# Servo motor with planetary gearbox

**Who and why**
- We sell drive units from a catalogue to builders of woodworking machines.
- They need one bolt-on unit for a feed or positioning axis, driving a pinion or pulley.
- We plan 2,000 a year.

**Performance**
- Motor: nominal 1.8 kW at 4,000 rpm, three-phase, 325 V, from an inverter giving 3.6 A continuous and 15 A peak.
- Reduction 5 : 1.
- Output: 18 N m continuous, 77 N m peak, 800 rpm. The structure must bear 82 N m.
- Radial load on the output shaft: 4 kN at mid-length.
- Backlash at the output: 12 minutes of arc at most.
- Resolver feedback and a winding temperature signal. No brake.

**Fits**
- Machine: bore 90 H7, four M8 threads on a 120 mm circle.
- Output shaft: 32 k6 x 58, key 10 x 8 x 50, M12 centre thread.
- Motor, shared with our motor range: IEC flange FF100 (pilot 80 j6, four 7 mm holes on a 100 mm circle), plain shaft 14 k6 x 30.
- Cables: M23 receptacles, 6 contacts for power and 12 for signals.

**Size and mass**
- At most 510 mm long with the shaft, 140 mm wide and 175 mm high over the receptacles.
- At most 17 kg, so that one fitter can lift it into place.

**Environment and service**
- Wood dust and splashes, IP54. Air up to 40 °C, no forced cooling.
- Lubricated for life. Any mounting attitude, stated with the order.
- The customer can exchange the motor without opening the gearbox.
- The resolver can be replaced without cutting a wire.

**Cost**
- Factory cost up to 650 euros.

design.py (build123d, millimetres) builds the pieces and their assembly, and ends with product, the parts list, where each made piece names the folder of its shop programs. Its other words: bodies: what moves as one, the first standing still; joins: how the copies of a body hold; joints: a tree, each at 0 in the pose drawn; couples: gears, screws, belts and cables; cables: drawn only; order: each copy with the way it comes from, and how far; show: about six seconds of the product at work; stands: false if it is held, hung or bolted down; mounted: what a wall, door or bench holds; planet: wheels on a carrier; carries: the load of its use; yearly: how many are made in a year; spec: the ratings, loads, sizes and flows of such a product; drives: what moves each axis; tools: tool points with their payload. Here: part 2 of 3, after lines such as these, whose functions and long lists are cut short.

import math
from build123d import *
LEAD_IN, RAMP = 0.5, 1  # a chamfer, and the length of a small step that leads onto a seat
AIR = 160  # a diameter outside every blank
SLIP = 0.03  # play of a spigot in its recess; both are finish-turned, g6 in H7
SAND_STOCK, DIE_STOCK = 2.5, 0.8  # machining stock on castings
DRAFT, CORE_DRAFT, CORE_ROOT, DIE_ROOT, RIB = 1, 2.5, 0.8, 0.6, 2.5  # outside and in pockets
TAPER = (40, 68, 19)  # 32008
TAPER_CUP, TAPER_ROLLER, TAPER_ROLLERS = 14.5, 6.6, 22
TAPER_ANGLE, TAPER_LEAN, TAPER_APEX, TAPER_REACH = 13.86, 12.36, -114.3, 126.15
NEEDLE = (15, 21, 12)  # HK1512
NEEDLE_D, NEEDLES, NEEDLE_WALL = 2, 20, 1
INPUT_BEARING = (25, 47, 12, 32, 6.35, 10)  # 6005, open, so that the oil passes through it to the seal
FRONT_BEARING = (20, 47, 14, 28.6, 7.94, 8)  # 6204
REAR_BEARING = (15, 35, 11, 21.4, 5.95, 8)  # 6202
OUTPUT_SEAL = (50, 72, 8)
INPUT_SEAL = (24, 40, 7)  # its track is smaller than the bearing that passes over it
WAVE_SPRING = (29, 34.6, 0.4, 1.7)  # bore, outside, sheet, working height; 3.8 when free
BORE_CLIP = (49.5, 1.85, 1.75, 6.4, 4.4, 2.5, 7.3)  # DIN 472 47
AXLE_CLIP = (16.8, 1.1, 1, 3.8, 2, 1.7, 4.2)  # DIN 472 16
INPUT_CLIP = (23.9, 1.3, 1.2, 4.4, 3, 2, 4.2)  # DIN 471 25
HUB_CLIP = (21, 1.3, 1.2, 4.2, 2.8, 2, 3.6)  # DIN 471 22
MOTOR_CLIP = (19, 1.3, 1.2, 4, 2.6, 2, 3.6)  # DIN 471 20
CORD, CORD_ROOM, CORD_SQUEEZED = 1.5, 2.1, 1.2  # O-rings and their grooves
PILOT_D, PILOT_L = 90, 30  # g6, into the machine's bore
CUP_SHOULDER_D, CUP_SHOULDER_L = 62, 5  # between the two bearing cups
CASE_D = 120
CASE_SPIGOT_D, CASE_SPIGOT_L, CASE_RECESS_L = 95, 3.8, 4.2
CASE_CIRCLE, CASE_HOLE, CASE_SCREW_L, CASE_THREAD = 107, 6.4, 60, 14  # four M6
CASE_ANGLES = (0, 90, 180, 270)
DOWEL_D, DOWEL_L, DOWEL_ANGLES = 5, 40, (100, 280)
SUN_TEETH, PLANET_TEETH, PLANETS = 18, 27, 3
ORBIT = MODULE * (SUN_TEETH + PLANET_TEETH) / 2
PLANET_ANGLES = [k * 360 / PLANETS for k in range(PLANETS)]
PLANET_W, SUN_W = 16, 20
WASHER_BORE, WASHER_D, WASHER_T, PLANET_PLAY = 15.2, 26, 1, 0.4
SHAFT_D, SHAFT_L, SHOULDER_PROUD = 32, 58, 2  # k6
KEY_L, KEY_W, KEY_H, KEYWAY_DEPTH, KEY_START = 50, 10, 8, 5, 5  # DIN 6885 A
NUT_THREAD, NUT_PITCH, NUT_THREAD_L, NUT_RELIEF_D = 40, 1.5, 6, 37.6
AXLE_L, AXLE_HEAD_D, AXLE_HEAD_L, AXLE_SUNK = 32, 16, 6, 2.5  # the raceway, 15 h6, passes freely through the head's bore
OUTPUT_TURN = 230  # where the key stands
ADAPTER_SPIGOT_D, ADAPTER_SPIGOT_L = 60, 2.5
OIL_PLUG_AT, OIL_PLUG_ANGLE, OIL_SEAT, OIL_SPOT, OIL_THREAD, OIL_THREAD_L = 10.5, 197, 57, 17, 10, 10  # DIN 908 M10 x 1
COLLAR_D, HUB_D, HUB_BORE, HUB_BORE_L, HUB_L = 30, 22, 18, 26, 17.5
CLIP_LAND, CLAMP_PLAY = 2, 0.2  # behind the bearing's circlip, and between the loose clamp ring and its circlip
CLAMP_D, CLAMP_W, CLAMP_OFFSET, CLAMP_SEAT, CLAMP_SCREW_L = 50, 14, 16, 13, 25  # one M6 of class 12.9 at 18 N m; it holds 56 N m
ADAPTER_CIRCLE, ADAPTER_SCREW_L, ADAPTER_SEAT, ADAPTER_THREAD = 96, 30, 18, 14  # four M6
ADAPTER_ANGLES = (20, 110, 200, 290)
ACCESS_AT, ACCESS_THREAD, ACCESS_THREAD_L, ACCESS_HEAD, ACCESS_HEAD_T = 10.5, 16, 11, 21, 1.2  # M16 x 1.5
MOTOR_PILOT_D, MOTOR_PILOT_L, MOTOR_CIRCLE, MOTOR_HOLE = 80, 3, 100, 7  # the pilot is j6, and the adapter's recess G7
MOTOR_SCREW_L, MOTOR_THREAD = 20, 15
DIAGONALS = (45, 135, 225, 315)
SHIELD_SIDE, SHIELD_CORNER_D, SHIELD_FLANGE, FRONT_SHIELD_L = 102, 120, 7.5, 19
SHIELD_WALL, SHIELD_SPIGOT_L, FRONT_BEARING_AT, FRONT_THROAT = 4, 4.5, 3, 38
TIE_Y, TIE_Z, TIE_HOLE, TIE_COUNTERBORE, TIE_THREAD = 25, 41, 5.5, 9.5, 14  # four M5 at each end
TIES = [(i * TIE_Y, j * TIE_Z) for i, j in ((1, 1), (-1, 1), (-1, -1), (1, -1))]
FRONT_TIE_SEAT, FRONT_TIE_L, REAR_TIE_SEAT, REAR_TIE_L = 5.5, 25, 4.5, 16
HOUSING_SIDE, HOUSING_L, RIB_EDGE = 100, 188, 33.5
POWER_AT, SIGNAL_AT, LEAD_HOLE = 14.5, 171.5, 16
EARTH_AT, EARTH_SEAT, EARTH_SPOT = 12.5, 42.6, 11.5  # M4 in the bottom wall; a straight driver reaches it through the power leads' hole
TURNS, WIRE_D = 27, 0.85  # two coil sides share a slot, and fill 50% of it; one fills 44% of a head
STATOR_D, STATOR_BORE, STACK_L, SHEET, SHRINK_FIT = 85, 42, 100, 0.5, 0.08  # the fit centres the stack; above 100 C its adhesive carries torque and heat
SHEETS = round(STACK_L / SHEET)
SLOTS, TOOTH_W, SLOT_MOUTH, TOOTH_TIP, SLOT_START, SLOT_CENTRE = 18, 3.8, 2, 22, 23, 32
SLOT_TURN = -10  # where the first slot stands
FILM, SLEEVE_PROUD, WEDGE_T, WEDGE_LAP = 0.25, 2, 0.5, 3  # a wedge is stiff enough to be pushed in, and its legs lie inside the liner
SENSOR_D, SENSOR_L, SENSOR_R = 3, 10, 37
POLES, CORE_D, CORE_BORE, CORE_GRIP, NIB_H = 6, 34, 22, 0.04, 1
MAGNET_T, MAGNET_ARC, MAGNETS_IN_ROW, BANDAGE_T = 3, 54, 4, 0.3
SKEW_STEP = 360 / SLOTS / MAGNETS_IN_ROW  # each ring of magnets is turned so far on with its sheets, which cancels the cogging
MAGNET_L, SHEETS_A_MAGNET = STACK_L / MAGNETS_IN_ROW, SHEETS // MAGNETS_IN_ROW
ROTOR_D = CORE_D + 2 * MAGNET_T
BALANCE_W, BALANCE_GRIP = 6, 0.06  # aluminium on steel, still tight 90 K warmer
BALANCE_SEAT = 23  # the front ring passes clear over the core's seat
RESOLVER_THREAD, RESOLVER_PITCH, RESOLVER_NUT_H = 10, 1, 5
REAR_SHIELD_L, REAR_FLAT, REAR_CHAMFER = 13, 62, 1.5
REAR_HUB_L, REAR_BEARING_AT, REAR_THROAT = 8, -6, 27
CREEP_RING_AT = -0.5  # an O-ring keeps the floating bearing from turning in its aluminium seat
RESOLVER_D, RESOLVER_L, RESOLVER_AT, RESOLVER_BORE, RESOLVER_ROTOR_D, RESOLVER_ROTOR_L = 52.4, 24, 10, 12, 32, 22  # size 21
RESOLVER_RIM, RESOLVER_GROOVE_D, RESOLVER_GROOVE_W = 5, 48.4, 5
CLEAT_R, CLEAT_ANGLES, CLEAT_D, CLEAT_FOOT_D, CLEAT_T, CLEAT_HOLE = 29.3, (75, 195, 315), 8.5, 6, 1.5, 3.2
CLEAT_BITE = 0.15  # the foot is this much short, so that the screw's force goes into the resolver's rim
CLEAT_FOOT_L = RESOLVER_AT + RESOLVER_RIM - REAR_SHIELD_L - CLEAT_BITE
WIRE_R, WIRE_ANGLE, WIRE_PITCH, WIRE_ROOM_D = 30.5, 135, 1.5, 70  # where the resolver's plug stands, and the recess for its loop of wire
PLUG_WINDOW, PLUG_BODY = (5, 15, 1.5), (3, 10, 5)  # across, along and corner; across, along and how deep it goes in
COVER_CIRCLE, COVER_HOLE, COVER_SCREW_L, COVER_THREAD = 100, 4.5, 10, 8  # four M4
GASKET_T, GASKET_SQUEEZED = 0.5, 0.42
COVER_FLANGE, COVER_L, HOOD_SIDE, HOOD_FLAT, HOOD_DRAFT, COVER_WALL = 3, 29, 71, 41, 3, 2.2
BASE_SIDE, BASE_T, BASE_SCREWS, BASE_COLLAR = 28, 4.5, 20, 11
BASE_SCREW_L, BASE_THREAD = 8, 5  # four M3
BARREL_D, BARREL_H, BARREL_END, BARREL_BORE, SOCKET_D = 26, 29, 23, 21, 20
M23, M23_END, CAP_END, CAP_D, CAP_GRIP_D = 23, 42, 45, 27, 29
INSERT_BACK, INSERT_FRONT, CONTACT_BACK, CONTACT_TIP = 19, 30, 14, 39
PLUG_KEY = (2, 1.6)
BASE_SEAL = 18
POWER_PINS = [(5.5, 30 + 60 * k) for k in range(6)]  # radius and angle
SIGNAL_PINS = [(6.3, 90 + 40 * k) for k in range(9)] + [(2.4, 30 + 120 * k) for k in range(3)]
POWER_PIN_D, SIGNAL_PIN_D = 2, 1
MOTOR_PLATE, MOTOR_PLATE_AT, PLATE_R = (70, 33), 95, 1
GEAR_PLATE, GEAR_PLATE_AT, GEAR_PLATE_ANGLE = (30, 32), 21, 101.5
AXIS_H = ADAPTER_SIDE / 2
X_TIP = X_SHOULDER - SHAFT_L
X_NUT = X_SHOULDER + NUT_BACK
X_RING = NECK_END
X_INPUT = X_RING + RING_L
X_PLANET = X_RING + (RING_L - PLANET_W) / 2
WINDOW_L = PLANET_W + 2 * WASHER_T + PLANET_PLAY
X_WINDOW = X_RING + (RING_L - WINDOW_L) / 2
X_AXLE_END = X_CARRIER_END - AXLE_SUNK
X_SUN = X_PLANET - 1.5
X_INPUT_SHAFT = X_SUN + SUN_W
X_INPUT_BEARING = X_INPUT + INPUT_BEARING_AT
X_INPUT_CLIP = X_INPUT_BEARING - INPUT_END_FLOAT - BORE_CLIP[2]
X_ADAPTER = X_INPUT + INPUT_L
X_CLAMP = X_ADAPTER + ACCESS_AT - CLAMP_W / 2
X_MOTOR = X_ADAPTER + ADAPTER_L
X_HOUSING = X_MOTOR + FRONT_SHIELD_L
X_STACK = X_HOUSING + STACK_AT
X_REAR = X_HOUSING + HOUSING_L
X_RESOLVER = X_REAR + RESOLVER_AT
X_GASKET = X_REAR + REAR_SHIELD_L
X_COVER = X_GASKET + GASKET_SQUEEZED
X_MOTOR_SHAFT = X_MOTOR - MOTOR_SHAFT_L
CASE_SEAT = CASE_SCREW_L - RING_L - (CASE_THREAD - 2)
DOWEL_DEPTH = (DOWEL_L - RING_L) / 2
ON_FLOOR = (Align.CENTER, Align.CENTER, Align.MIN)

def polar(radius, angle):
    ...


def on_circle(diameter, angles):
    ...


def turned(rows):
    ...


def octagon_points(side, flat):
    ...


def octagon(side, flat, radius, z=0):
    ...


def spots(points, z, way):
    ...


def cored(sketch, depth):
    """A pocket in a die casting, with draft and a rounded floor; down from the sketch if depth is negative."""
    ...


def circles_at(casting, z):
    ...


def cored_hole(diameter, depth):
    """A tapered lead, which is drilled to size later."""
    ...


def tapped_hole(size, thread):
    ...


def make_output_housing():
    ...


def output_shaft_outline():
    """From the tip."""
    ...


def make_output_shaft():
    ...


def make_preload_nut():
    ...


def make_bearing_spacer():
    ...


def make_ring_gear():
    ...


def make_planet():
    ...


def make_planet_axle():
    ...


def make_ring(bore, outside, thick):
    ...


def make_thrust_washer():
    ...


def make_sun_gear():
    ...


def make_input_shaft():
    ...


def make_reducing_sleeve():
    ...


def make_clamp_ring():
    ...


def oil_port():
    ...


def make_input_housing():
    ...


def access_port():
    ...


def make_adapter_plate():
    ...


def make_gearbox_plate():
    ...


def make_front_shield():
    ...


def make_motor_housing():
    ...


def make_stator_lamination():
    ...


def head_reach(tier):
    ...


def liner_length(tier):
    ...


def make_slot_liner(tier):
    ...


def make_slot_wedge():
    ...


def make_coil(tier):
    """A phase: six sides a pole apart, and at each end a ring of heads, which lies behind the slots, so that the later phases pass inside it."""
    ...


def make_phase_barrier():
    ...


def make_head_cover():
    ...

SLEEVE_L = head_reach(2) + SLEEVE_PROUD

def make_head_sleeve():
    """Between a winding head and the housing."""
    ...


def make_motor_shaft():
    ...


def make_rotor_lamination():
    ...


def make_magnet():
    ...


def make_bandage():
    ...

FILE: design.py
def balance_ring_outline(seat):
    bore = seat + CORE_GRIP - BALANCE_GRIP
    return [(bore, 0, LEAD_IN), (ROTOR_D, 0, 0.3), (ROTOR_D, BALANCE_W, 0.3), (bore, BALANCE_W, LEAD_IN)]


def make_balance_ring(seat):
    with BuildPart() as ring:
        revolve(turned(balance_ring_outline(seat)), Axis.Z)
    return ring.part


SPRING_SEAT = REAR_BEARING_AT + REAR_BEARING[2] + WAVE_SPRING[3]
REAR_RIM = 4.5


def rear_shield_casting():
    stock, top, front = DIE_STOCK, REAR_SHIELD_L + DIE_STOCK, -REAR_HUB_L - DIE_STOCK
    spigot, bore, seat, throat = STATOR_D + 2 * stock, REAR_BEARING[1] - 2 * stock, RESOLVER_D - 2 * stock, REAR_THROAT - 2 * stock
    hub, boss = REAR_BEARING[1] + 2 * SHIELD_WALL, WIRE_ROOM_D
    with BuildPart() as casting:
        extrude(octagon(HOUSING_SIDE, REAR_FLAT, 1.5, top), -top - stock, taper=DRAFT)
        chamfer(casting.edges().group_by(Axis.Z)[0], REAR_CHAMFER + stock, 1.2)
        revolve(turned([(spigot - 9, 0), (spigot - 8, -SHIELD_SPIGOT_L - stock), (spigot, -SHIELD_SPIGOT_L - stock), (spigot + 0.4, 0)]), Axis.Z)
        fillet(circles_at(casting, -stock), DIE_ROOT)
        revolve(turned([(0, front), (hub, front), (hub + 0.8, 0), (0, 0)]), Axis.Z)
        revolve(turned([(hub + 0.6, -2), (boss + 1, -2), (boss, SPRING_SEAT, 1), (hub + 1.4, SPRING_SEAT, 1)]), Axis.Z, mode=Mode.SUBTRACT)
        with BuildSketch(Plane.XY.offset(top), mode=Mode.PRIVATE) as inside:  # cored between the rim and the resolver's boss
            Polygon(*octagon_points(HOUSING_SIDE - 2 * REAR_RIM, REAR_FLAT - REAR_RIM), align=None)
            Circle(boss / 2 + RIB, mode=Mode.SUBTRACT)
            with PolarLocations(COVER_CIRCLE / 2, 4, DIAGONALS[0]):
                Rectangle(COVER_CIRCLE / 3, RIB, mode=Mode.SUBTRACT)
                Rectangle(8, 8, mode=Mode.SUBTRACT)
            fillet(inside.vertices(), 1.3)
        add(cored(inside.sketch, REAR_TIE_SEAT + 0.3 - top), mode=Mode.SUBTRACT)
        with spots(on_circle(COVER_CIRCLE, DIAGONALS), top, 1):
            cored_hole(3.2, COVER_THREAD + 1)
        revolve(turned([(0, front), (bore + 0.4, front), (bore - 0.8, SPRING_SEAT - stock, 0.8), (throat, SPRING_SEAT - stock), (throat - 0.5, RESOLVER_AT + stock),
                        (seat - 0.4, RESOLVER_AT + stock, 0.8), (seat, top), (0, top)]), Axis.Z, mode=Mode.SUBTRACT)
    return casting.part


def rear_shield_outline():
    spigot, seat, hub, groove = STATOR_D - SLIP, REAR_BEARING[1] + 0.02, REAR_BEARING[1] + 4 * SHIELD_WALL, REAR_BEARING[1] + 2 * CORD_SQUEEZED
    return [(seat, -REAR_HUB_L, LEAD_IN), (hub, -REAR_HUB_L), (hub, -SHIELD_SPIGOT_L), (spigot, -SHIELD_SPIGOT_L, LEAD_IN), (spigot, 0), (AIR, 0), (AIR, REAR_SHIELD_L),
            (RESOLVER_D + 0.02, REAR_SHIELD_L, 0.3), (RESOLVER_D + 0.02, RESOLVER_AT), (REAR_THROAT, RESOLVER_AT), (REAR_THROAT, SPRING_SEAT), (seat, SPRING_SEAT),
            (seat, CREEP_RING_AT + CORD_ROOM / 2), (groove, CREEP_RING_AT + CORD_ROOM / 2), (groove, CREEP_RING_AT - CORD_ROOM / 2), (seat, CREEP_RING_AT - CORD_ROOM / 2)]


def make_rear_shield():
    with BuildPart() as shield:
        add(rear_shield_casting())
        revolve(turned(rear_shield_outline()), Axis.Z, mode=Mode.INTERSECT)
        with spots(TIES, REAR_SHIELD_L, 1):
            CounterBoreHole(TIE_HOLE / 2, TIE_COUNTERBORE / 2, REAR_SHIELD_L - REAR_TIE_SEAT, REAR_SHIELD_L)
        with spots(on_circle(COVER_CIRCLE, DIAGONALS), REAR_SHIELD_L, 1):
            tapped_hole(4, COVER_THREAD)
        with spots(on_circle(2 * CLEAT_R, CLEAT_ANGLES), REAR_SHIELD_L, 1):
            Hole(1.5, REAR_SHIELD_L - SPRING_SEAT + 1)
        with BuildSketch(Plane.XY.offset(SPRING_SEAT)):
            with PolarLocations(WIRE_R, 1, WIRE_ANGLE):
                RectangleRounded(*PLUG_WINDOW)
        extrude(amount=REAR_SHIELD_L, mode=Mode.SUBTRACT)
    return shield.part


def resolver_cleat_outline():
    top = CLEAT_FOOT_L + CLEAT_T
    return [(CLEAT_HOLE, 0), (CLEAT_FOOT_D, 0, 0.2), (CLEAT_FOOT_D, CLEAT_FOOT_L), (CLEAT_D, CLEAT_FOOT_L), (CLEAT_D, top), (CLEAT_HOLE, top)]


def make_resolver_cleat():
    with BuildPart() as cleat:
        revolve(turned(resolver_cleat_outline()), Axis.Z)
    return cleat.part


GASKET_OUTSIDE = (HOUSING_SIDE - 0.6, REAR_FLAT - 0.3, 1.5)
GASKET_INSIDE = (HOUSING_SIDE - 2 * REAR_RIM, 32, 3)


def make_cover_gasket():
    with BuildPart() as gasket:
        with BuildSketch():
            add(octagon(*GASKET_OUTSIDE))
            add(octagon(*GASKET_INSIDE), mode=Mode.SUBTRACT)
            with Locations(*on_circle(COVER_CIRCLE, DIAGONALS)):
                Circle(COVER_HOLE / 2, mode=Mode.SUBTRACT)
        extrude(amount=GASKET_T)
    return gasket.part


def make_rear_cover():
    inset = 2 * COVER_WALL - 2 * COVER_FLANGE * math.tan(math.radians(HOOD_DRAFT))
    with BuildPart(mode=Mode.PRIVATE) as room:
        extrude(octagon(HOOD_SIDE - inset, HOOD_FLAT - inset * math.tan(math.pi / 8), 2.5), COVER_L - COVER_WALL, taper=HOOD_DRAFT)
        fillet(room.edges().group_by(Axis.Z)[-1], 1)
    with BuildPart() as cover:
        extrude(octagon(HOUSING_SIDE, REAR_FLAT, 1.5), COVER_FLANGE, taper=HOOD_DRAFT)
        extrude(octagon(HOOD_SIDE, HOOD_FLAT, 3, COVER_FLANGE), COVER_L - COVER_FLANGE, taper=HOOD_DRAFT)
        fillet(cover.edges().group_by(Axis.Z)[-1], 1.2)
        fillet([e for e in cover.edges() if abs(e.center().Z - COVER_FLANGE) < 1e-3], 1)
        add(room.part, mode=Mode.SUBTRACT)
        with Locations(*on_circle(COVER_CIRCLE, DIAGONALS)):
            Cone(COVER_HOLE / 2 + 0.15, COVER_HOLE / 2, COVER_FLANGE, align=ON_FLOOR, mode=Mode.SUBTRACT)
    return cover.part


def make_motor_plate():
    with BuildPart() as plate:
        with BuildSketch():
            RectangleRounded(*MOTOR_PLATE, PLATE_R)
        extrude(amount=FILM)
    return plate.part


# Bought parts

def make_taper_cup():
    slope = math.tan(math.radians(TAPER_ANGLE))
    with BuildPart() as ring:
        Cylinder(TAPER[1] / 2, TAPER_CUP, align=ON_FLOOR)
        fillet(ring.edges().filter_by(GeomType.CIRCLE).sort_by(Axis.Z)[0], 1)
        Cone(0.04 - TAPER_APEX * slope, 0.04 + (TAPER_CUP - TAPER_APEX) * slope, TAPER_CUP, align=ON_FLOOR, mode=Mode.SUBTRACT)
    return ring.part


def make_taper_cone():
    bore, outside, width = TAPER
    half = math.radians(TAPER_ANGLE - TAPER_LEAN)
    slope, long, low, high = math.tan(math.radians(TAPER_LEAN) - half), 0.68 * width, 0.13 * width, 0.81 * width
    d_low, d_high = (2 * (z - TAPER_APEX) * slope + 0.1 for z in (low, high))
    cage, flare = (bore + outside) / 4 + 0.2 * TAPER_ROLLER, 0.41 * width * math.tan(math.radians(TAPER_LEAN))
    with BuildPart() as ring:
        with Locations((0, 0, (low + high) / 2)):
            Cone(cage - flare, cage + flare, 0.82 * width)
            Cone(cage - flare - 0.8, cage + flare - 0.8, 0.82 * width, mode=Mode.SUBTRACT)
        with Locations(*[Rot(0, 0, 360 * k / TAPER_ROLLERS) * Pos(0, 0, TAPER_APEX) * Rot(0, TAPER_LEAN, 0) * Pos(0, 0, TAPER_REACH) for k in range(TAPER_ROLLERS)]):
            Cone((TAPER_REACH - long / 2) * math.tan(half), (TAPER_REACH + long / 2) * math.tan(half), long)
        revolve(turned([(bore, 0), (d_low + 1.6, 0), (d_low + 1.6, low), (d_low, low), (d_high, high), (d_high + 4.6, high), (d_high + 4.6, width), (bore, width, 1)]), Axis.Z)
    return ring.part


def make_needle_cup():
    bore, outside, width = NEEDLE
    with BuildPart() as cup:
        Cylinder(outside / 2, width)
        fillet(cup.edges().filter_by(GeomType.CIRCLE), 0.8 * NEEDLE_WALL)  # drawn and rolled over
        Cylinder(outside / 2 - NEEDLE_WALL, width - 2 * NEEDLE_WALL, mode=Mode.SUBTRACT)
        Cylinder(bore / 2 + 0.2 * NEEDLE_D, width, mode=Mode.SUBTRACT)  # the lips keep the cage in
    return cup.part


def make_needles():
    middle, room = (NEEDLE[0] + NEEDLE_D) / 2, NEEDLE[2] - 2 * NEEDLE_WALL
    with BuildPart() as needles:
        Cylinder(middle + 0.25 * NEEDLE_D, room - 0.2)  # the cage
        Cylinder(middle - 0.2 * NEEDLE_D, room, mode=Mode.SUBTRACT)
        with PolarLocations(middle, NEEDLES):
            Cylinder(NEEDLE_D / 2 - 0.01, room - 0.4 * NEEDLE_D - 0.6)
    return needles.part


def make_inner_ring(size):
    bore, outside, width, rim, ball, _ = size
    with BuildPart() as ring:
        revolve(turned([(bore, 0, 0.6), (rim, 0), (rim, width), (bore, width, 0.6)]), Axis.Z)
        with Locations((0, 0, width / 2)):
            Torus((bore + outside) / 4, ball / 2 + 0.02, mode=Mode.SUBTRACT)
    return ring.part


def make_outer_ring(size, sealed=True):
    """With its balls and their cage; the two seals lie a little below the faces."""
    bore, outside, width, rim, ball, balls = size
    land = bore + outside - rim
    seal = [(land, 1.6), (rim + 0.1, 1.6), (rim + 0.1, 0.3), (outside - 6, 0.3), (outside - 6, 0)]
    side = [*(seal if sealed else [(land, 0)]), (outside, 0, 0.6)]
    with BuildPart() as ring:
        revolve(turned(side + [(d, width - z, *edge) for d, z, *edge in side[::-1]]), Axis.Z)
        with Locations((0, 0, width / 2)), PolarLocations((bore + outside) / 4, balls, 10):
            Sphere(ball / 2, rotation=(0, 0, 180))
        with BuildSketch(Plane.XY.offset(width / 2)):
            Circle((bore + outside) / 4 + ball / 5)
            Circle((bore + outside) / 4 - ball / 5, mode=Mode.SUBTRACT)
        extrude(amount=0.7, both=True)
    return ring.part


def make_lip_seal(size):
    """The air side lies on z = 0."""
    bore, outside, width = size
    case = [(0.93, 0), (1, 0.1), (1, 0.9), (0.93, 1), (0.76, 1), (0.72, 0.95), (0.72, 0.28)]
    lip = [(0.3, 0.28), (0.25, 0.42), (0.3, 0.56), (0.3, 0.76), (0.36, 0.8), (0.36, 0.88), (0.3, 0.95), (0.23, 0.95), (0, 0.72), (0.205, 0.28), (0.22, 0)]
    with BuildPart() as seal:
        revolve(turned([(bore + a * (outside - bore), b * width) for a, b in case] + [(bore + 2 * a * width, b * width) for a, b in lip]), Axis.Z)
        with Locations((0, 0, 0.66 * width)):
            Torus(bore / 2 + 0.34 * width, 0.07 * width)  # garter spring
    return seal.part


def make_o_ring(bore):
    with BuildPart() as ring:
        Torus((bore + CORD) / 2, CORD / 2)
    return ring.part


def make_bore_circlip(size):
    groove, _, thick, lug, back, hole, gap = size
    outer = groove / 2
    reach, across = outer - lug + hole, gap / 2 + hole
    turn = math.asin(across / reach)
    with BuildPart() as ring:
        with BuildSketch() as flat:
            Circle(outer + back)
            with Locations((0, -0.2 * back)):
                Circle(outer - 0.8 * back, mode=Mode.SUBTRACT)
            with Locations(Rot(0, 0, math.degrees(turn)) * Pos(-gap / 4, -outer)):
                Rectangle(2 * hole + gap / 2, 2 * lug)
            mirror(about=Plane.YZ)
            Circle(outer, mode=Mode.INTERSECT)
            Rectangle(gap, 2 * outer, align=(Align.CENTER, Align.MAX), mode=Mode.SUBTRACT)
            fillet(flat.vertices(), 0.2 * back)
            with Locations(*[(side * across, -reach * math.cos(turn)) for side in (-1, 1)]):
                Circle(hole / 2, mode=Mode.SUBTRACT)
        extrude(amount=thick)
    return ring.part


def make_shaft_circlip(size):
    groove, _, thick, lug, back, hole, gap = size
    inner, across = groove / 2, gap / 2 + hole
    with BuildPart() as ring:
        with BuildSketch() as flat:
            with Locations((0, 0.2 * back)):
                Circle(inner + 0.8 * back)
            with Locations((-across, -0.6 * inner), (across, -0.6 * inner)):
                Rectangle(2 * hole, inner + lug, align=(Align.CENTER, Align.MAX))
            Circle(inner + lug, mode=Mode.INTERSECT)
            Circle(inner, mode=Mode.SUBTRACT)
            Rectangle(gap, inner + 2 * lug, align=(Align.CENTER, Align.MAX), mode=Mode.SUBTRACT)
            fillet(flat.vertices(), 0.15 * back)
            with Locations(*[(side * across, -math.sqrt((inner + lug - hole) ** 2 - across**2)) for side in (-1, 1)]):
                Circle(hole / 2, mode=Mode.SUBTRACT)
        extrude(amount=thick)
    return ring.part


def make_wave_spring():
    bore, outside, sheet, high = WAVE_SPRING
    wave = (high - sheet) / 2
    rims = [Edge.make_spline([(*polar(d / 2, a), wave + wave * math.cos(math.radians(3 * a))) for a in range(0, 360, 10)], periodic=True) for d in (bore, outside)]
    with BuildPart() as spring:
        extrude(Face.make_surface_from_curves(*rims), amount=sheet, dir=(0, 0, 1))
    return spring.part


def make_key():
    with BuildPart() as key:
        with BuildSketch():
            SlotOverall(KEY_L, KEY_W)
        extrude(amount=KEY_H)
        chamfer(key.edges().group_by(Axis.Z)[0] + key.edges().group_by(Axis.Z)[-1], 0.5)
    return key.part


def make_dowel(size, length):
    with BuildPart() as dowel:
        revolve(turned([(0, 0), (size, 0, 0.1 * size), (size, length, 0.1 * size), (0, length)]), Axis.Z)
    return dowel.part


def make_screw(size, length, head=None):
    """ISO 4762, or with the head's (diameter, height, socket) a button head to ISO 7380."""
    across, high, socket = head or ({3: 5.5, 4: 7, 5: 8.5, 6: 10}[size], size, {3: 2.5, 4: 3, 5: 4, 6: 5}[size])
    with BuildPart() as screw:
        revolve(turned([(0, -length), (size, -length, 0.1 * size), (size, 0), (across, 0), (across, high), (0, high)]), Axis.Z)
        fillet(screw.edges().group_by(Axis.Z)[-1], 0.85 * high if head else 0.1 * size)
        with BuildSketch(Plane.XY.offset(high)):
            RegularPolygon(socket / 2, 6, major_radius=False)
        extrude(amount=-0.55 * high, mode=Mode.SUBTRACT)
    return screw.part


def make_resolver_nut():
    with BuildPart() as nut:
        with BuildSketch():
            RegularPolygon(8, 6, major_radius=False)
            Circle(RESOLVER_THREAD / 2, mode=Mode.SUBTRACT)
        extrude(amount=RESOLVER_NUT_H)
    return nut.part


def make_oil_plug():
    with BuildPart() as plug:
        revolve(turned([(0, -8), (OIL_THREAD, -8, 0.7), (OIL_THREAD, -1.5), (8.4, -1.5), (8.4, 0), (14, 0), (14, 3, 0.5), (0, 3)]), Axis.Z)
        with BuildSketch(Plane.XY.offset(3)):
            RegularPolygon(2.5, 6, major_radius=False)
        extrude(amount=-5, mode=Mode.SUBTRACT)
    return plug.part


def make_access_plug():
    with BuildPart() as plug:
        revolve(turned([(0, -3), (11, -3), (11, -8), (ACCESS_THREAD, -8, 1), (ACCESS_THREAD, 0), (ACCESS_HEAD, 0), (ACCESS_HEAD, ACCESS_HEAD_T, 0.6), (0, ACCESS_HEAD_T)]), Axis.Z)
        with BuildSketch(Plane.XY.offset(ACCESS_HEAD_T)):
            for angle in (35, 125):
                Rectangle(7, 1.5, rotation=angle)
        extrude(amount=-2.5, mode=Mode.SUBTRACT)
    return plug.part


TERMINAL_T, TERMINAL_BARREL, TONGUE_AT, TONGUE_W, TONGUE_L = 0.75, 3.3, 4.8, 2.8, 7
TONGUE = Pos(TONGUE_AT, 0, 0) * Rot(0, -35, 0)  # bent up, clear of the housing's bore
EARTH_WASHER = (4.3, 9, 0.5)  # DIN 137 M4, pressed flat


def make_earth_terminal():
    with BuildPart() as terminal:
        with BuildSketch():
            Circle(4)
            Rectangle(TONGUE_AT, TONGUE_W, align=(Align.MIN, Align.CENTER))
            Circle(2.15, mode=Mode.SUBTRACT)
        extrude(amount=TERMINAL_T)
        with BuildSketch(TONGUE):
            Rectangle(3, TONGUE_W, align=(Align.MIN, Align.CENTER))
        extrude(amount=TERMINAL_T)
        with BuildSketch(TONGUE * Plane.YZ.offset(2.4).location):
            with Locations((0, TERMINAL_BARREL / 2)):
                Circle(TERMINAL_BARREL / 2)
                Circle(TERMINAL_BARREL / 2 - TERMINAL_T, mode=Mode.SUBTRACT)
        extrude(amount=TONGUE_L - 2.4)
    return terminal.part


def make_resolver_stator():
    """Case with its clamping groove; inside, the transformer's primary and the sine and cosine windings."""
    bore, groove = RESOLVER_ROTOR_D + 0.6, RESOLVER_RIM + RESOLVER_GROOVE_W
    with BuildPart() as stator:
        revolve(turned([(RESOLVER_D - 6, 0), (RESOLVER_D, 0, 0.5), (RESOLVER_D, RESOLVER_RIM), (RESOLVER_GROOVE_D, RESOLVER_RIM), (RESOLVER_GROOVE_D, groove), (RESOLVER_D, groove),
                        (RESOLVER_D, RESOLVER_L, 0.5), (RESOLVER_D - 6, RESOLVER_L), (RESOLVER_D - 6, 20), (RESOLVER_D - 8, 20), (RESOLVER_D - 8, 23, 1), (bore + 2, 23, 1), (bore + 2, 20), (bore, 20),
                        (bore, 14), (bore + 2, 14), (bore + 2, 11), (RESOLVER_D - 8, 11), (RESOLVER_D - 8, 9), (bore, 9), (bore, 1), (RESOLVER_D - 6, 1)]), Axis.Z)
    return stator.part


def make_resolver_rotor():
    """Sleeve with the transformer's secondary and the rotor winding."""
    outside, sleeve = RESOLVER_ROTOR_D, RESOLVER_BORE + 7
    with BuildPart() as rotor:
        revolve(turned([(RESOLVER_BORE, 0, 0.5), (sleeve, 0), (sleeve, 1), (outside, 1), (outside, 9), (sleeve, 9), (sleeve, 11), (outside - 2, 11, 1), (outside - 2, 14), (outside, 14), (outside, 20),
                        (outside - 2, 20), (outside - 2, 21.5, 1), (sleeve, 21.5), (sleeve, RESOLVER_ROTOR_L), (RESOLVER_BORE, RESOLVER_ROTOR_L)]), Axis.Z)
    return rotor.part


SOCKET_WEB, SOCKET_PROUD, SOCKET_FLANGE, SOCKET_ARM, SOCKET_BARB, PLUG_GRIP = REAR_SHIELD_L - SPRING_SEAT, 2, 1, 0.8, 0.4, 3


def plug_section(z):
    """A rib off the middle keys it."""
    with BuildSketch(Plane.XY.offset(z)) as flat:
        Rectangle(*PLUG_BODY[:2])
        with Locations((PLUG_BODY[0] / 2, PLUG_BODY[1] / 4)):
            Rectangle(1, 1)
    return flat.sketch


def make_resolver_socket():
    """Its flange lies on z = 0; an arm at each end snaps behind the shield."""
    (across, along, corner), top = PLUG_WINDOW, SOCKET_WEB + SOCKET_PROUD
    with BuildPart() as socket:
        with BuildSketch():
            RectangleRounded(across, along + 2 * SOCKET_FLANGE, corner)
        extrude(amount=-SOCKET_FLANGE)
        with BuildSketch():
            RectangleRounded(*PLUG_WINDOW)
        extrude(amount=top)
        with BuildSketch(Plane.YZ):
            Polygon((along / 2, SOCKET_WEB), (along / 2 + SOCKET_BARB, SOCKET_WEB), (along / 2, top), align=None)
            mirror(about=Plane.YZ)
        extrude(amount=across / 2 - corner, both=True)
        with Locations(*[(0, side * (along / 2 - SOCKET_ARM - SOCKET_BARB), 0) for side in (-1, 1)]):
            Box(across, 2 * SOCKET_BARB, top, align=ON_FLOOR, mode=Mode.SUBTRACT)
        extrude(plug_section(top), -PLUG_BODY[2], mode=Mode.SUBTRACT)
    return socket.part


def make_resolver_plug():
    """Its grip lies on z = 0."""
    with BuildPart() as plug:
        with BuildSketch():
            RectangleRounded(PLUG_BODY[0] + 1.5, PLUG_BODY[1] + 1.5, 0.5)
        extrude(amount=PLUG_GRIP)
        extrude(plug_section(0), -PLUG_BODY[2])
    return plug.part


def make_sensor():
    with BuildPart() as sensor:
        with BuildSketch():
            RectangleRounded(SENSOR_D + 1, SENSOR_L, 1)
        extrude(amount=SENSOR_D)
    return sensor.part


def make_connector_flange():
    with BuildPart() as flange:
        with BuildSketch():
            RectangleRounded(BASE_SIDE, BASE_SIDE, 3.5)
        extrude(amount=BASE_T)
        revolve(turned([(0, BASE_T), (BASE_SIDE - 2, BASE_T), (BASE_SIDE + 2, BASE_COLLAR - 3), (BASE_SIDE + 2, BASE_COLLAR, 0.8), (0, BASE_COLLAR)]), Axis.Z)
        with Locations((0, 0, BASE_COLLAR)):
            CounterBoreHole(LEAD_HOLE / 2, SOCKET_D / 2, BASE_COLLAR - 3)
            with GridLocations(BASE_SCREWS, BASE_SCREWS, 2, 2):
                CounterBoreHole(1.6, 3.1, BASE_COLLAR - BASE_T)
        add(make_ring(BASE_SEAL, BASE_SEAL + 2 * CORD_ROOM, CORD_SQUEEZED), mode=Mode.SUBTRACT)
    return flange.part


def elbow(inset):
    """The angled shell's outside: a column, and a barrel towards -y with a flat along its top."""
    radius = BARREL_D / 2 - inset
    with BuildPart() as shell:
        with BuildSketch(Plane.XZ.offset(-radius)):
            with Locations((0, BARREL_H)):
                Circle(radius)
                Rectangle(BARREL_D, 2 * radius - 2, mode=Mode.INTERSECT)
        extrude(amount=radius + BARREL_END - inset)
        with BuildSketch():
            with Locations((0, -BARREL_END)):
                RectangleRounded(BARREL_D + 1, 2 * (BARREL_END + radius - 0.1), radius - 2)
        extrude(amount=2 * BARREL_H, mode=Mode.INTERSECT)
        with Locations((0, 0, BASE_COLLAR + inset)):
            Cylinder(radius - 0.4, BARREL_H - BASE_COLLAR, align=ON_FLOOR)
    return shell.part


def make_connector_shell():
    with BuildPart(mode=Mode.PRIVATE) as seam:  # the mitre where the lid closes on its seal
        with Locations(Location((0, 0, BARREL_H - 4), (-45, 0, 0))):
            Box(2 * BARREL_D, 2 * BARREL_D, 1)
        add(elbow(0.6), mode=Mode.SUBTRACT)
    with BuildPart() as shell:
        add(elbow(0))
        add(seam.part, mode=Mode.SUBTRACT)
        with BuildSketch(Plane.XY.offset(BASE_COLLAR)):  # a rib and an eye for the lid's catch, each side
            with Locations((0, -10.5)):
                RectangleRounded(BARREL_D - 1, 3, 1)
        extrude(amount=BARREL_H - BASE_COLLAR + 4)
        with Locations(Location((0, -10.5, BARREL_H + 5.5), (0, 90, 0))):
            Cylinder(3, BARREL_D - 0.6)
        with Locations((0, 0, 3)):
            Cylinder(SOCKET_D / 2, BASE_COLLAR, align=ON_FLOOR)
            Cylinder(LEAD_HOLE / 2, BARREL_H, align=ON_FLOOR, mode=Mode.SUBTRACT)
        with BuildSketch(Plane.XZ.offset(-LEAD_HOLE / 2 - 0.5)):
            with Locations((0, BARREL_H)):
                Circle(BARREL_BORE / 2 - 1)
        extrude(amount=BARREL_END + LEAD_HOLE, mode=Mode.SUBTRACT)
        with BuildSketch(Plane.XZ.offset(INSERT_BACK - 2)):
            with Locations((0, BARREL_H)):
                Circle(BARREL_BORE / 2)
        extrude(amount=BARREL_END, mode=Mode.SUBTRACT)
    return shell.part


def make_connector_sleeve():
    with BuildPart() as sleeve:
        revolve(turned([(SOCKET_D - 2, INSERT_BACK - 2), (BARREL_BORE, INSERT_BACK - 2), (BARREL_BORE, BARREL_END), (M23 + 2, BARREL_END), (M23 + 2, BARREL_END + 4, 0.5), (M23 - 1, BARREL_END + 4),
                        (M23 - 1, BARREL_END + 6), (M23, BARREL_END + 6), (M23, M23_END - 4), (M23 - 1, M23_END - 4), (M23 - 1, M23_END, 0.3), (SOCKET_D, M23_END, 0.3),
                        (SOCKET_D, INSERT_BACK), (SOCKET_D - 2, INSERT_BACK)]), Axis.Z)
        with Locations((0, SOCKET_D / 2, INSERT_BACK)):  # keys the insert and the plug
            Box(*PLUG_KEY, M23_END - INSERT_BACK - 2, align=ON_FLOOR)
    return sleeve.part


def make_connector_insert(pins, size):
    with BuildPart() as insert:
        with BuildSketch(Plane.XY.offset(INSERT_BACK)):
            Circle(SOCKET_D / 2)
            with Locations(*[polar(*pin) for pin in pins]):
                Circle(size / 2 + 0.4, mode=Mode.SUBTRACT)
            with Locations((0, SOCKET_D / 2)):
                Rectangle(*PLUG_KEY, mode=Mode.SUBTRACT)
        extrude(amount=INSERT_FRONT - INSERT_BACK)
    return insert.part


def make_contact(size):
    with BuildPart() as contact:
        revolve(turned([(0, CONTACT_BACK), (size + 0.8, CONTACT_BACK), (size + 0.8, INSERT_FRONT), (size, INSERT_FRONT), (size, CONTACT_TIP, 0.3 * size), (0, CONTACT_TIP)]), Axis.Z)
    return contact.part


def make_connector_cap():
    start, grip = BARREL_END + 0.8, CAP_END - 5
    with BuildPart() as cap:
        revolve(turned([(M23 + 2.2, start), (CAP_D, start), (CAP_D, grip), (CAP_GRIP_D, grip), (CAP_GRIP_D, CAP_END, 0.6), (22, CAP_END), (22, CAP_END - 0.4), (20, CAP_END - 0.4), (20, CAP_END),
                        (12, CAP_END), (12, CAP_END - 0.4), (0, CAP_END - 0.4), (0, M23_END), (M23, M23_END), (M23, BARREL_END + 6), (M23 + 2.2, BARREL_END + 4.5)]), Axis.Z)
        with Locations((0, 0, grip)), PolarLocations(CAP_GRIP_D / 2 + 0.3, 30):
            Cylinder(0.7, CAP_END - grip, align=ON_FLOOR, mode=Mode.SUBTRACT)
    return cap.part


# Places

def at(x, angle=0, radius=0):
    """On the axis at station x, turned by angle, then moved out by radius."""
    return Pos(x, 0, AXIS_H) * Plane.YZ.location * Rot(0, 0, angle) * Pos(radius, 0, 0)


def reversed_at(x, angle=0, radius=0):
    return at(x, angle, radius) * Rot(180, 0, 0)


def on_top(along):
    return Pos(X_HOUSING + along, 0, AXIS_H + HOUSING_SIDE / 2)


def in_barrel(along):
    return on_top(along) * Pos(0, 0, BARREL_H) * Rot(90, 0, 0)


def slot_angle(k):
    return SLOT_TURN + k * 360 / SLOTS


def skew(ring):
    return (ring - (MAGNETS_IN_ROW - 1) / 2) * SKEW_STEP


PHASE_SLOTS = [[(2 * tier + 3 * pole) % SLOTS for pole in range(POLES)] for tier in range(3)]

MAGNET_ANGLES = [(pole + 0.5) * 360 / POLES + skew(ring) for ring in range(MAGNETS_IN_ROW) for pole in range(POLES)]
PLANET_PLACES = [OUTPUT_TURN + a for a in PLANET_ANGLES]
CONNECTORS = (POWER_AT, SIGNAL_AT)
BASE_CORNERS = [(i * BASE_SCREWS / 2, j * BASE_SCREWS / 2) for i in (-1, 1) for j in (-1, 1)]
X_INPUT_SEAL = X_ADAPTER + ADAPTER_SPIGOT_L - 0.5
X_FRONT_BEARING = X_MOTOR + FRONT_BEARING_AT
X_REAR_BEARING = X_REAR + REAR_BEARING_AT
X_HEAD_END = X_STACK + STACK_L + head_reach(2)
X_SENSOR = X_HEAD_END + FILM
X_SOCKET = X_REAR + SPRING_SEAT
X_PLUG = X_GASKET + SOCKET_PROUD
SENSOR_ANGLE = slot_angle(6.5)
EARTH_PLACE = Pos(X_HOUSING + EARTH_AT, 0, AXIS_H - EARTH_SEAT) * Rot(0, 0, 90)

if __name__ == "__main__":
    planet, axle, washer, needle_cup, needles = make_planet(), make_planet_axle(), make_thrust_washer(), make_needle_cup(), make_needles()
    cup, cone, dowel, case_o_ring = make_taper_cup(), make_taper_cone(), make_dowel(DOWEL_D, DOWEL_L), make_o_ring(CASE_SPIGOT_D)
    bore_clip, axle_clip, cleat = make_bore_circlip(BORE_CLIP), make_bore_circlip(AXLE_CLIP), make_resolver_cleat()
    stator_sheet, rotor_sheet, barrier, magnet = make_stator_lamination(), make_rotor_lamination(), make_phase_barrier(), make_magnet()
    liner, middle_liner, long_liner, wedge, head_sleeve = make_slot_liner(0), make_slot_liner(1), make_slot_liner(2), make_slot_wedge(), make_head_sleeve()
    flange, shell, sleeve, base_o_ring = make_connector_flange(), make_connector_shell(), make_connector_sleeve(), make_o_ring(BASE_SEAL)
    power_pin, signal_pin = make_contact(POWER_PIN_D), make_contact(SIGNAL_PIN_D)
    case_screw, adapter_screw, motor_screw = make_screw(6, CASE_SCREW_L), make_screw(6, ADAPTER_SCREW_L), make_screw(6, MOTOR_SCREW_L)
    front_tie, rear_tie, small_screw, cover_screw = make_screw(5, FRONT_TIE_L), make_screw(5, REAR_TIE_L), make_screw(3, BASE_SCREW_L), make_screw(4, COVER_SCREW_L, (7.6, 2.2, 2.5))
    assembly = Compound(children=[
        at(0) * make_output_housing(),  # Output housing-1
        at(X_TIP, OUTPUT_TURN) * make_output_shaft(),  # Output shaft-1
        at(X_TIP + KEY_START + KEY_L / 2, OUTPUT_TURN, SHAFT_D / 2 - KEYWAY_DEPTH) * Rot(0, 90, 0) * make_key(),  # Parallel key-1
        at(X_NUT, DIAGONALS[0]) * make_preload_nut(),  # Preload nut-1
        at(0.5 - PILOT_L) * make_lip_seal(OUTPUT_SEAL),  # Output seal-1
        reversed_at(0) * cup,  # Output bearing cup-1
        at(CUP_SHOULDER_L) * cup,  # Output bearing cup-2
        reversed_at(0) * cone,  # Output bearing cone-1
        at(CUP_SHOULDER_L) * cone,  # Output bearing cone-2
        at(0) * make_bearing_spacer(),  # Bearing spacer-1
        *[at(X_PLANET, a, ORBIT) * planet for a in PLANET_PLACES],  # Planet
        *[at(X_PLANET + PLANET_W / 2, a, ORBIT) * needle_cup for a in PLANET_PLACES],  # Needle bearing cup
        *[at(X_PLANET + PLANET_W / 2, a, ORBIT) * needles for a in PLANET_PLACES],  # Needle bearing needles
        *[at(x, a, ORBIT) * washer for a in PLANET_PLACES for x in (X_WINDOW, X_WINDOW + WINDOW_L - WASHER_T)],  # Thrust washer
        *[at(X_AXLE_END - AXLE_L, a, ORBIT) * axle for a in PLANET_PLACES],  # Planet axle
        *[at(X_AXLE_END, a, ORBIT) * axle_clip for a in PLANET_PLACES],  # Axle circlip
        at(X_RING) * make_ring_gear(),  # Ring gear-1
        *[at(x) * case_o_ring for x in (X_RING + CORD_SQUEEZED / 2, X_INPUT - CORD_SQUEEZED / 2)],  # Case O-ring
        *[at(X_RING - DOWEL_DEPTH, a, CASE_CIRCLE / 2) * dowel for a in DOWEL_ANGLES],  # Dowel
        at(X_INPUT) * make_input_housing(),  # Input housing-1
        *[at(X_INPUT + CASE_SEAT, a, CASE_CIRCLE / 2) * case_screw for a in CASE_ANGLES],  # Case screw
        at(X_SUN, OUTPUT_TURN) * make_sun_gear(),  # Sun gear-1
        at(X_INPUT_SHAFT) * make_input_shaft(),  # Input shaft-1
        at(X_INPUT_BEARING) * make_inner_ring(INPUT_BEARING),  # Input bearing inner ring-1
        at(X_INPUT_BEARING) * make_outer_ring(INPUT_BEARING, sealed=False),  # Input bearing outer ring-1
        at(X_INPUT_BEARING + INPUT_BEARING[2] / 2) * make_o_ring(INPUT_BEARING[1]),  # Input bearing O-ring-1
        at(X_INPUT_CLIP) * bore_clip,  # Bore circlip-1
        at(X_INPUT_BEARING + INPUT_BEARING[2]) * make_shaft_circlip(INPUT_CLIP),  # Input shaft circlip-1
        reversed_at(X_INPUT_SEAL) * make_lip_seal(INPUT_SEAL),  # Input seal-1
        at(X_INPUT) * oil_port().location * make_ring(10.2, 14, 1),  # Oil plug ring-1
        at(X_INPUT) * oil_port().offset(1).location * make_oil_plug(),  # Oil plug-1
        at(X_INPUT + GEAR_PLATE_AT, GEAR_PLATE_ANGLE - math.degrees(GEAR_PLATE[1] / CASE_D)) * make_gearbox_plate(),  # Gearbox plate-1
        at(X_CLAMP + HUB_L - HUB_BORE_L) * make_reducing_sleeve(),  # Reducing sleeve-1
        at(X_CLAMP) * make_clamp_ring(),  # Clamp ring-1
        at(X_CLAMP + CLAMP_W / 2) * Location((-CLAMP_SEAT, CLAMP_OFFSET, 0), (0, -90, 0)) * make_screw(6, CLAMP_SCREW_L),  # Clamp screw-1
        at(X_CLAMP + CLAMP_W + CLAMP_PLAY) * make_shaft_circlip(HUB_CLIP),  # Hub circlip-1
        at(X_ADAPTER) * make_adapter_plate(),  # Adapter plate-1
        *[at(X_ADAPTER + ADAPTER_SEAT, a, ADAPTER_CIRCLE / 2) * adapter_screw for a in ADAPTER_ANGLES],  # Adapter screw
        at(X_ADAPTER) * access_port().location * make_access_plug(),  # Access plug-1
        at(X_MOTOR) * make_front_shield(),  # Front shield-1
        *[at(X_MOTOR + SHIELD_FLANGE, a, MOTOR_CIRCLE / 2) * motor_screw for a in DIAGONALS],  # Motor screw
        *[reversed_at(X_MOTOR + FRONT_TIE_SEAT) * Pos(*p) * front_tie for p in TIES],  # Front shield screw
        at(X_FRONT_BEARING) * make_inner_ring(FRONT_BEARING),  # Front bearing inner ring-1
        at(X_FRONT_BEARING) * make_outer_ring(FRONT_BEARING),  # Front bearing outer ring-1
        at(X_FRONT_BEARING + FRONT_BEARING[2]) * bore_clip,  # Bore circlip-2
        at(X_FRONT_BEARING - MOTOR_CLIP[2]) * make_shaft_circlip(MOTOR_CLIP),  # Motor shaft circlip-1
        EARTH_PLACE * make_earth_terminal(),  # Earth terminal-1
        EARTH_PLACE * Pos(0, 0, TERMINAL_T) * make_ring(*EARTH_WASHER),  # Earth washer-1
        EARTH_PLACE * Pos(0, 0, TERMINAL_T + EARTH_WASHER[2]) * make_screw(4, 8),  # Earth screw-1
        at(X_HOUSING) * make_motor_housing(),  # Motor housing-1
        *[at(X_STACK + k * SHEET, SLOT_TURN) * stator_sheet for k in range(SHEETS)],  # Stator lamination
        *[at(X_STACK + (STACK_L - liner_length(0)) / 2, slot_angle(k)) * liner for k in PHASE_SLOTS[0]],  # Slot liner
        *[at(X_STACK + (STACK_L - liner_length(1)) / 2, slot_angle(k)) * middle_liner for k in PHASE_SLOTS[1]],  # Middle slot liner
        *[at(X_STACK + (STACK_L - liner_length(2)) / 2, slot_angle(k)) * long_liner for k in PHASE_SLOTS[2]],  # Long slot liner
        at(X_STACK, slot_angle(0)) * make_coil(0),  # Coil U-1
        at(X_STACK, slot_angle(2)) * make_coil(1),  # Coil V-1
        at(X_STACK, slot_angle(4)) * make_coil(2),  # Coil W-1
        *[at(x, slot_angle(2 * tier)) * barrier for tier in (0, 1) for x in (X_STACK - head_reach(tier) - FILM, X_STACK + STACK_L + head_reach(tier))],  # Phase barrier
        *[at(X_STACK + (STACK_L - liner_length(0)) / 2, slot_angle(k)) * wedge for slots in PHASE_SLOTS for k in slots],  # Slot wedge
        *[at(x) * head_sleeve for x in (X_STACK - SLEEVE_L, X_STACK + STACK_L)],  # Head sleeve
        at(X_HEAD_END) * make_head_cover(),  # Head cover-1
        at(X_SENSOR, SENSOR_ANGLE, SENSOR_R) * make_sensor(),  # Temperature sensor-1
        at(X_MOTOR_SHAFT) * make_motor_shaft(),  # Motor shaft-1
        *[at(X_STACK + k * SHEET, skew(k // SHEETS_A_MAGNET)) * rotor_sheet for k in range(SHEETS)],  # Rotor lamination
        *[at(X_STACK + k // POLES * MAGNET_L, a - MAGNET_ARC / 2) * magnet for k, a in enumerate(MAGNET_ANGLES)],  # Magnet
        at(X_STACK) * make_bandage(),  # Rotor bandage-1
        at(X_STACK - BALANCE_W) * make_balance_ring(BALANCE_SEAT),  # Front balance ring-1
        at(X_STACK + STACK_L) * make_balance_ring(CORE_BORE),  # Balance ring-1
        at(X_REAR_BEARING) * make_inner_ring(REAR_BEARING),  # Rear bearing inner ring-1
        at(X_REAR_BEARING) * make_outer_ring(REAR_BEARING),  # Rear bearing outer ring-1
        at(X_REAR_BEARING + REAR_BEARING[2]) * make_wave_spring(),  # Wave spring-1
        at(X_REAR + CREEP_RING_AT) * make_o_ring(REAR_BEARING[1]),  # Bearing O-ring-1
        at(X_REAR) * make_rear_shield(),  # Rear shield-1
        *[at(X_REAR + REAR_TIE_SEAT) * Pos(*p) * rear_tie for p in TIES],  # Rear shield screw
        at(X_SOCKET, WIRE_ANGLE, WIRE_R) * make_resolver_socket(),  # Resolver socket-1
        at(X_PLUG, WIRE_ANGLE, WIRE_R) * make_resolver_plug(),  # Resolver plug-1
        at(X_RESOLVER) * make_resolver_stator(),  # Resolver stator-1
        at(X_RESOLVER) * make_resolver_rotor(),  # Resolver rotor-1
        at(X_RESOLVER + RESOLVER_ROTOR_L) * make_resolver_nut(),  # Resolver nut-1
        *[at(X_GASKET + CLEAT_BITE, a, CLEAT_R) * cleat for a in CLEAT_ANGLES],  # Resolver cleat
        *[at(X_GASKET + CLEAT_BITE + CLEAT_FOOT_L + CLEAT_T, a, CLEAT_R) * small_screw for a in CLEAT_ANGLES],  # Cleat screw
        at((X_GASKET + X_COVER - GASKET_T) / 2) * make_cover_gasket(),  # Cover gasket-1
        at(X_COVER) * make_rear_cover(),  # Rear cover-1
        *[at(X_COVER + COVER_FLANGE, a, COVER_CIRCLE / 2) * cover_screw for a in DIAGONALS],  # Cover screw
        on_top(MOTOR_PLATE_AT) * make_motor_plate(),  # Motor plate-1
        *[on_top(x) * Pos(0, 0, CORD_SQUEEZED / 2) * base_o_ring for x in CONNECTORS],  # Connector O-ring
        *[on_top(x) * Pos(*p, BASE_T) * small_screw for x in CONNECTORS for p in BASE_CORNERS],  # Connector screw
        on_top(POWER_AT) * flange,  # Power connector flange-1
        on_top(POWER_AT) * shell,  # Power connector shell-1
        in_barrel(POWER_AT) * sleeve,  # Power connector sleeve-1
        in_barrel(POWER_AT) * make_connector_insert(POWER_PINS, POWER_PIN_D),  # Power connector insert-1
        *[in_barrel(POWER_AT) * Pos(*polar(*pin)) * power_pin for pin in POWER_PINS],  # Power contact
        in_barrel(POWER_AT) * make_connector_cap(),  # Connector cap-1
        on_top(SIGNAL_AT) * flange,  # Signal connector flange-1
        on_top(SIGNAL_AT) * shell,  # Signal connector shell-1
        in_barrel(SIGNAL_AT) * sleeve,  # Signal connector sleeve-1
        in_barrel(SIGNAL_AT) * make_connector_insert(SIGNAL_PINS, SIGNAL_PIN_D),  # Signal connector insert-1
        *[in_barrel(SIGNAL_AT) * Pos(*polar(*pin)) * signal_pin for pin in SIGNAL_PINS],  # Signal contact
    ])


def copies(name, first, last=None):
    return [f"{name}-{k}" for k in (range(first, last + 1) if last else range(1, first + 1))]


def made(name, material, finish):
    return {name: {"folder": name.lower().replace(" ", "_"), "material": material, "finish": finish}}


def bought(names, sold_as, material, finish, grams=None, **more):
    """grams: one figure for each of the names."""
    names = [names] if isinstance(names, str) else names
    return {name: {"bought": sold_as, "material": material, "finish": finish, **({"grams": grams[k]} if grams else {}), **more} for k, name in enumerate(names)}


def standard(names, sold_as, finish="blackened steel"):
    return {name: {"bought": sold_as, "finish": finish} for name in ([names] if isinstance(names, str) else names)}


def thread(male, size, pitch, start, end):
    return [{"male": male, "d": size, "pitch": pitch, "from": [0, 0, start], "to": [0, 0, end]}]


def point(x, angle=0, radius=0):
    return [round(v, 3) for v in at(x, angle, radius).position]


def outward(angle):
    return [0, *(round(v, 5) for v in polar(1, angle))]


def put(what, way=None, travel=30, **more):
    return {"put": [what] if isinstance(what, str) else what, **({"from": way, "travel": travel} if way else {}), **more}


def rings(name):
    return [f"{name} inner ring-1", f"{name} outer ring-1"]


FRONT, BACK, ABOVE, NEAR = [-1, 0, 0], [1, 0, 0], [0, 0, 1], [0, -1, 0]
PAINT = "#2b2e31 paint"
POWER = "M23 angled power receptacle, rotatable, 6 contacts, 630 V 28 A"
SIGNAL = "M23 angled signal receptacle, rotatable, 12 contacts, 160 V 7 A"
WIRE = f"enamelled copper winding wire {WIRE_D}, grade 2, class 180, {POLES} coils of {TURNS} turns"
EACH = range(1, PLANETS + 1)

pieces = {
    **made("Output housing", "ductile iron", PAINT),  # pilot and mounting face are masked and stay bright
    **made("Output shaft", "alloy steel 42CrMo4", "ground steel"),
    **made("Preload nut", "steel C45", "ground steel"),
    **made("Ring gear", "alloy steel 42CrMo4", PAINT),
    **made("Planet", "case-hardening steel 16MnCr5", "bright steel"),
    **made("Planet axle", "bearing steel 100Cr6", "ground steel"),
    **made("Thrust washer", "spring steel", "bright steel"),
    **made("Sun gear", "case-hardening steel 16MnCr5", "bright steel"),
    **made("Input shaft", "alloy steel 42CrMo4", "ground steel"),
    **made("Reducing sleeve", "steel C45", "bright steel"),
    **made("Clamp ring", "alloy steel 42CrMo4", "blackened steel"),
    **made("Input housing", "aluminium 6061-T6", PAINT),
    **made("Adapter plate", "aluminium 6061-T6", PAINT),
    **made("Gearbox plate", "PET", "#dfe8e8 plastic"),
    **made("Front shield", "aluminium A380", PAINT),
    **made("Motor housing", "aluminium 6063-T6", PAINT),
    **made("Stator lamination", "electrical steel M400-50A", "grey steel"),
    **made("Slot liner", "PET", "#efe6cc plastic"),
    **made("Phase barrier", "PET", "#efe6cc plastic"),
    **made("Motor shaft", "steel C45", "ground steel"),
    **made("Rotor lamination", "electrical steel M400-50A", "grey steel"),
    **made("Balance ring", "aluminium 6061-T6", "aluminium"),
    **made("Rear shield", "aluminium A380", PAINT),
    **made("Resolver cleat", "free-cutting steel 11SMnPb30", "zinc steel"),
    **made("Cover gasket", "rubber NBR", "black rubber"),
    **made("Rear cover", "aluminium A380", PAINT),
    **made("Motor plate", "PET", "#c5d2d6 plastic"),
    **made("Slot wedge", "PET", "#efe6cc plastic"),
    **made("Head sleeve", "PET", "#efe6cc plastic"),
    **made("Middle slot liner", "PET", "#efe6cc plastic"),
    **made("Long slot liner", "PET", "#efe6cc plastic"),
    **made("Head cover", "PET", "#efe6cc plastic"),
    **made("Front balance ring", "aluminium 6061-T6", "aluminium"),
    **made("Bearing spacer", "steel C45", "ground steel"),
    **bought("Parallel key", "parallel key DIN6885 A 10 x 8 x 50, steel C45", "steel C45", "bright steel", [30]),
    **bought("Output seal", "rotary shaft seal 50 x 72 x 8, type A, FKM", "rubber FKM", "#4a4a55 rubber", [37]),
    **bought("Input seal", "rotary shaft seal 24 x 40 x 7, FKM, with a short lip for 1 bar at 4000 rpm", "rubber FKM", "#4a4a55 rubber", [12]),
    **bought(["Output bearing cup", "Output bearing cone"], "taper roller bearing 32008, 40 x 68 x 19", "bearing steel 100Cr6", "ground steel", [89, 181]),
    **bought(["Needle bearing cup", "Needle bearing needles"], "drawn cup needle bearing HK1512, 15 x 21 x 12", "bearing steel 100Cr6", "bright steel", [6.05, 4.95]),
    **bought("Axle circlip", "bore circlip DIN 472 16 x 1, groove 16.8 x 1.1", "spring steel", "blackened spring steel", [0.6], flexible=True),
    **bought("Hub circlip", "shaft circlip DIN 471 22 x 1.2, groove 21 x 1.3", "spring steel", "blackened spring steel", [1.5], flexible=True),
    **bought(["Input bearing inner ring", "Input bearing outer ring"], "deep groove ball bearing 6005, open, C3, 25 x 47 x 12", "bearing steel 100Cr6", "ground steel", [25, 54]),
    **bought("Bore circlip", "bore circlip DIN 472 47 x 1.75, groove 49.5 x 1.85", "spring steel", "blackened spring steel", [6.5], flexible=True),
    **bought("Input shaft circlip", "shaft circlip DIN 471 25 x 1.2, groove 23.9 x 1.3", "spring steel", "blackened spring steel", [1.8], flexible=True),
    **bought("Motor shaft circlip", "shaft circlip DIN 471 20 x 1.2, groove 19 x 1.3", "spring steel", "blackened spring steel", [1.3], flexible=True),
    **bought("Wave spring", "wave spring washer for bearing 6202, 34.6 x 29 x 0.4, 60 N", "spring steel", "bright steel", [0.9], flexible=True),
    **bought("Oil plug", "screw plug DIN908 M10x1, steel, hexagon socket 5", "mild steel S235", PAINT, [7.3], threads=thread(True, OIL_THREAD, 1, -1.5, -8)),
    **bought("Oil plug ring", "flat sealing ring DIN 7603 10 x 14 x 1, copper, for M10", "copper", "copper", [0.6]),
    **bought("Access plug", "blanking plug M16x1.5, polyamide, flat head", "PA6", PAINT, [1.7], threads=thread(True, ACCESS_THREAD, 1.5, 0, -8)),
    **bought("Earth terminal", "crimp ring terminal M4, bare, 0.5-1.5 mm2", "copper, tinned", "tin", [0.6]),
    **bought("Coil U", WIRE + ", inner tier", "copper", "copper", [265]),
    **bought("Coil V", WIRE + ", middle tier", "copper", "copper", [293]),
    **bought("Coil W", WIRE + ", outer tier", "copper", "copper", [302]),
    **bought("Temperature sensor", "silicon temperature sensor KTY83-110 with leads, potted in a double PTFE sleeve, reinforced insulation 3.75 kV", "epoxy", "white plastic", [0.5]),
    # Their crimp contacts are not drawn
    **bought("Resolver socket", "snap-in panel socket, 6-way, pitch 1.5, keyed, 2 A, 150 C", "PPS-GF40", "black plastic", [0.7]),
    **bought("Resolver plug", "crimp plug, 6-way, pitch 1.5, keyed, with friction lock, 2 A, 150 C", "PPS-GF40", "white plastic", [0.5]),
    **bought("Magnet", "neodymium arc magnet N38UH, R20 x R17 x 25, 54 degrees", "neodymium", "nickel", [9.8]),
    **bought("Rotor bandage", "glass-fibre banding tape 0.3, resin-impregnated", "glass fibre", "#b9a660 plastic", [7]),
    **bought(["Resolver stator", "Resolver rotor"], "brushless hollow-shaft resolver, size 21, two poles, 7 V 10 kHz", "steel and copper", "bright steel", [150, 70]),
    # The connectors' heads swivel on their flanges against friction; they are drawn fixed
    **bought(["Power connector flange", "Power connector shell"], POWER, "zinc", PAINT, [24, 60]),
    **bought("Power connector sleeve", POWER, "brass", "nickel", [19], threads=thread(True, M23, 1, BARREL_END + 6, M23_END - 4)),
    **bought("Power connector insert", POWER, "PBT-GF30 V0", "white plastic", [4]),
    **bought("Power contact", POWER, "brass", "gold", [1]),
    **bought(["Signal connector flange", "Signal connector shell"], SIGNAL, "zinc", PAINT, [24, 60]),
    **bought("Signal connector sleeve", SIGNAL, "brass", "nickel", [19]),  # its M23 x 1 takes the cable's plug and is left plain
    **bought("Signal connector insert", SIGNAL, "PBT-GF30 V0", "white plastic", [4]),
    **bought("Signal contact", SIGNAL, "brass", "gold", [0.4]),
    **bought("Connector cap", "protective cap M23x1, plastic", "HDPE", PAINT, [4], threads=thread(False, M23, 1, BARREL_END + 6, M23_END)),
    **standard(["Front bearing inner ring", "Front bearing outer ring"], "BEARING 6204", "ground steel"),
    **standard(["Rear bearing inner ring", "Rear bearing outer ring"], "BEARING 6202", "ground steel"),
    **standard("Case O-ring", f"ORING {CASE_SPIGOT_D}x{CORD}", "black rubber"),
    **standard("Connector O-ring", f"ORING {BASE_SEAL}x{CORD}", "black rubber"),
    **standard("Bearing O-ring", f"ORING {REAR_BEARING[1]}x{CORD}", "black rubber"),
    **standard("Input bearing O-ring", f"ORING {INPUT_BEARING[1]}x{CORD}", "black rubber"),
    **standard("Dowel", f"ISO2338 {DOWEL_D}x{DOWEL_L}", "ground steel"),
    **standard("Case screw", f"ISO4762 M6x{CASE_SCREW_L}"),
    **standard("Adapter screw", f"ISO4762 M6x{ADAPTER_SCREW_L}"),
    **standard("Clamp screw", f"ISO4762 M6x{CLAMP_SCREW_L}"),
    **standard("Motor screw", f"ISO4762 M6x{MOTOR_SCREW_L}"),
    **standard("Front shield screw", f"ISO4762 M5x{FRONT_TIE_L}"),
    **standard("Rear shield screw", f"ISO4762 M5x{REAR_TIE_L}"),
    **standard("Earth washer", "DIN137 M4", "zinc steel"),
    **standard("Earth screw", "ISO4762 M4x8", "zinc steel"),
    **standard("Cover screw", f"ISO7380 M4x{COVER_SCREW_L}"),
    **standard(["Cleat screw", "Connector screw"], f"ISO4762 M3x{BASE_SCREW_L}"),
    **standard("Resolver nut", f"ISO4035 M{RESOLVER_THREAD}x{RESOLVER_PITCH}", "zinc steel"),
}
pieces["Output shaft"]["threads"] = thread(True, NUT_THREAD, NUT_PITCH, SHAFT_L, output_shaft_outline()[4][1])
pieces["Preload nut"]["threads"] = thread(False, NUT_THREAD, NUT_PITCH, 0, NUT_THREAD_L)

COILS = [f"Coil {phase}-1" for phase in "UVW"]
LINERS = [copies(name, POLES) for name in ("Slot liner", "Middle slot liner", "Long slot liner")]
WEDGES = [copies("Slot wedge", tier * POLES + 1, (tier + 1) * POLES) for tier in range(3)]

joins = [
    ["Parallel key-1", "Output shaft-1", "press"],
    ["Preload nut-1", "Output shaft-1", "glue"],  # drawn tight against cones and spacer; the adhesive locks the thread and keeps the oil out of it
    ["Resolver nut-1", "Motor shaft-1", "glue"],  # thread-locking adhesive
    ["Output seal-1", "Output housing-1", "press"],
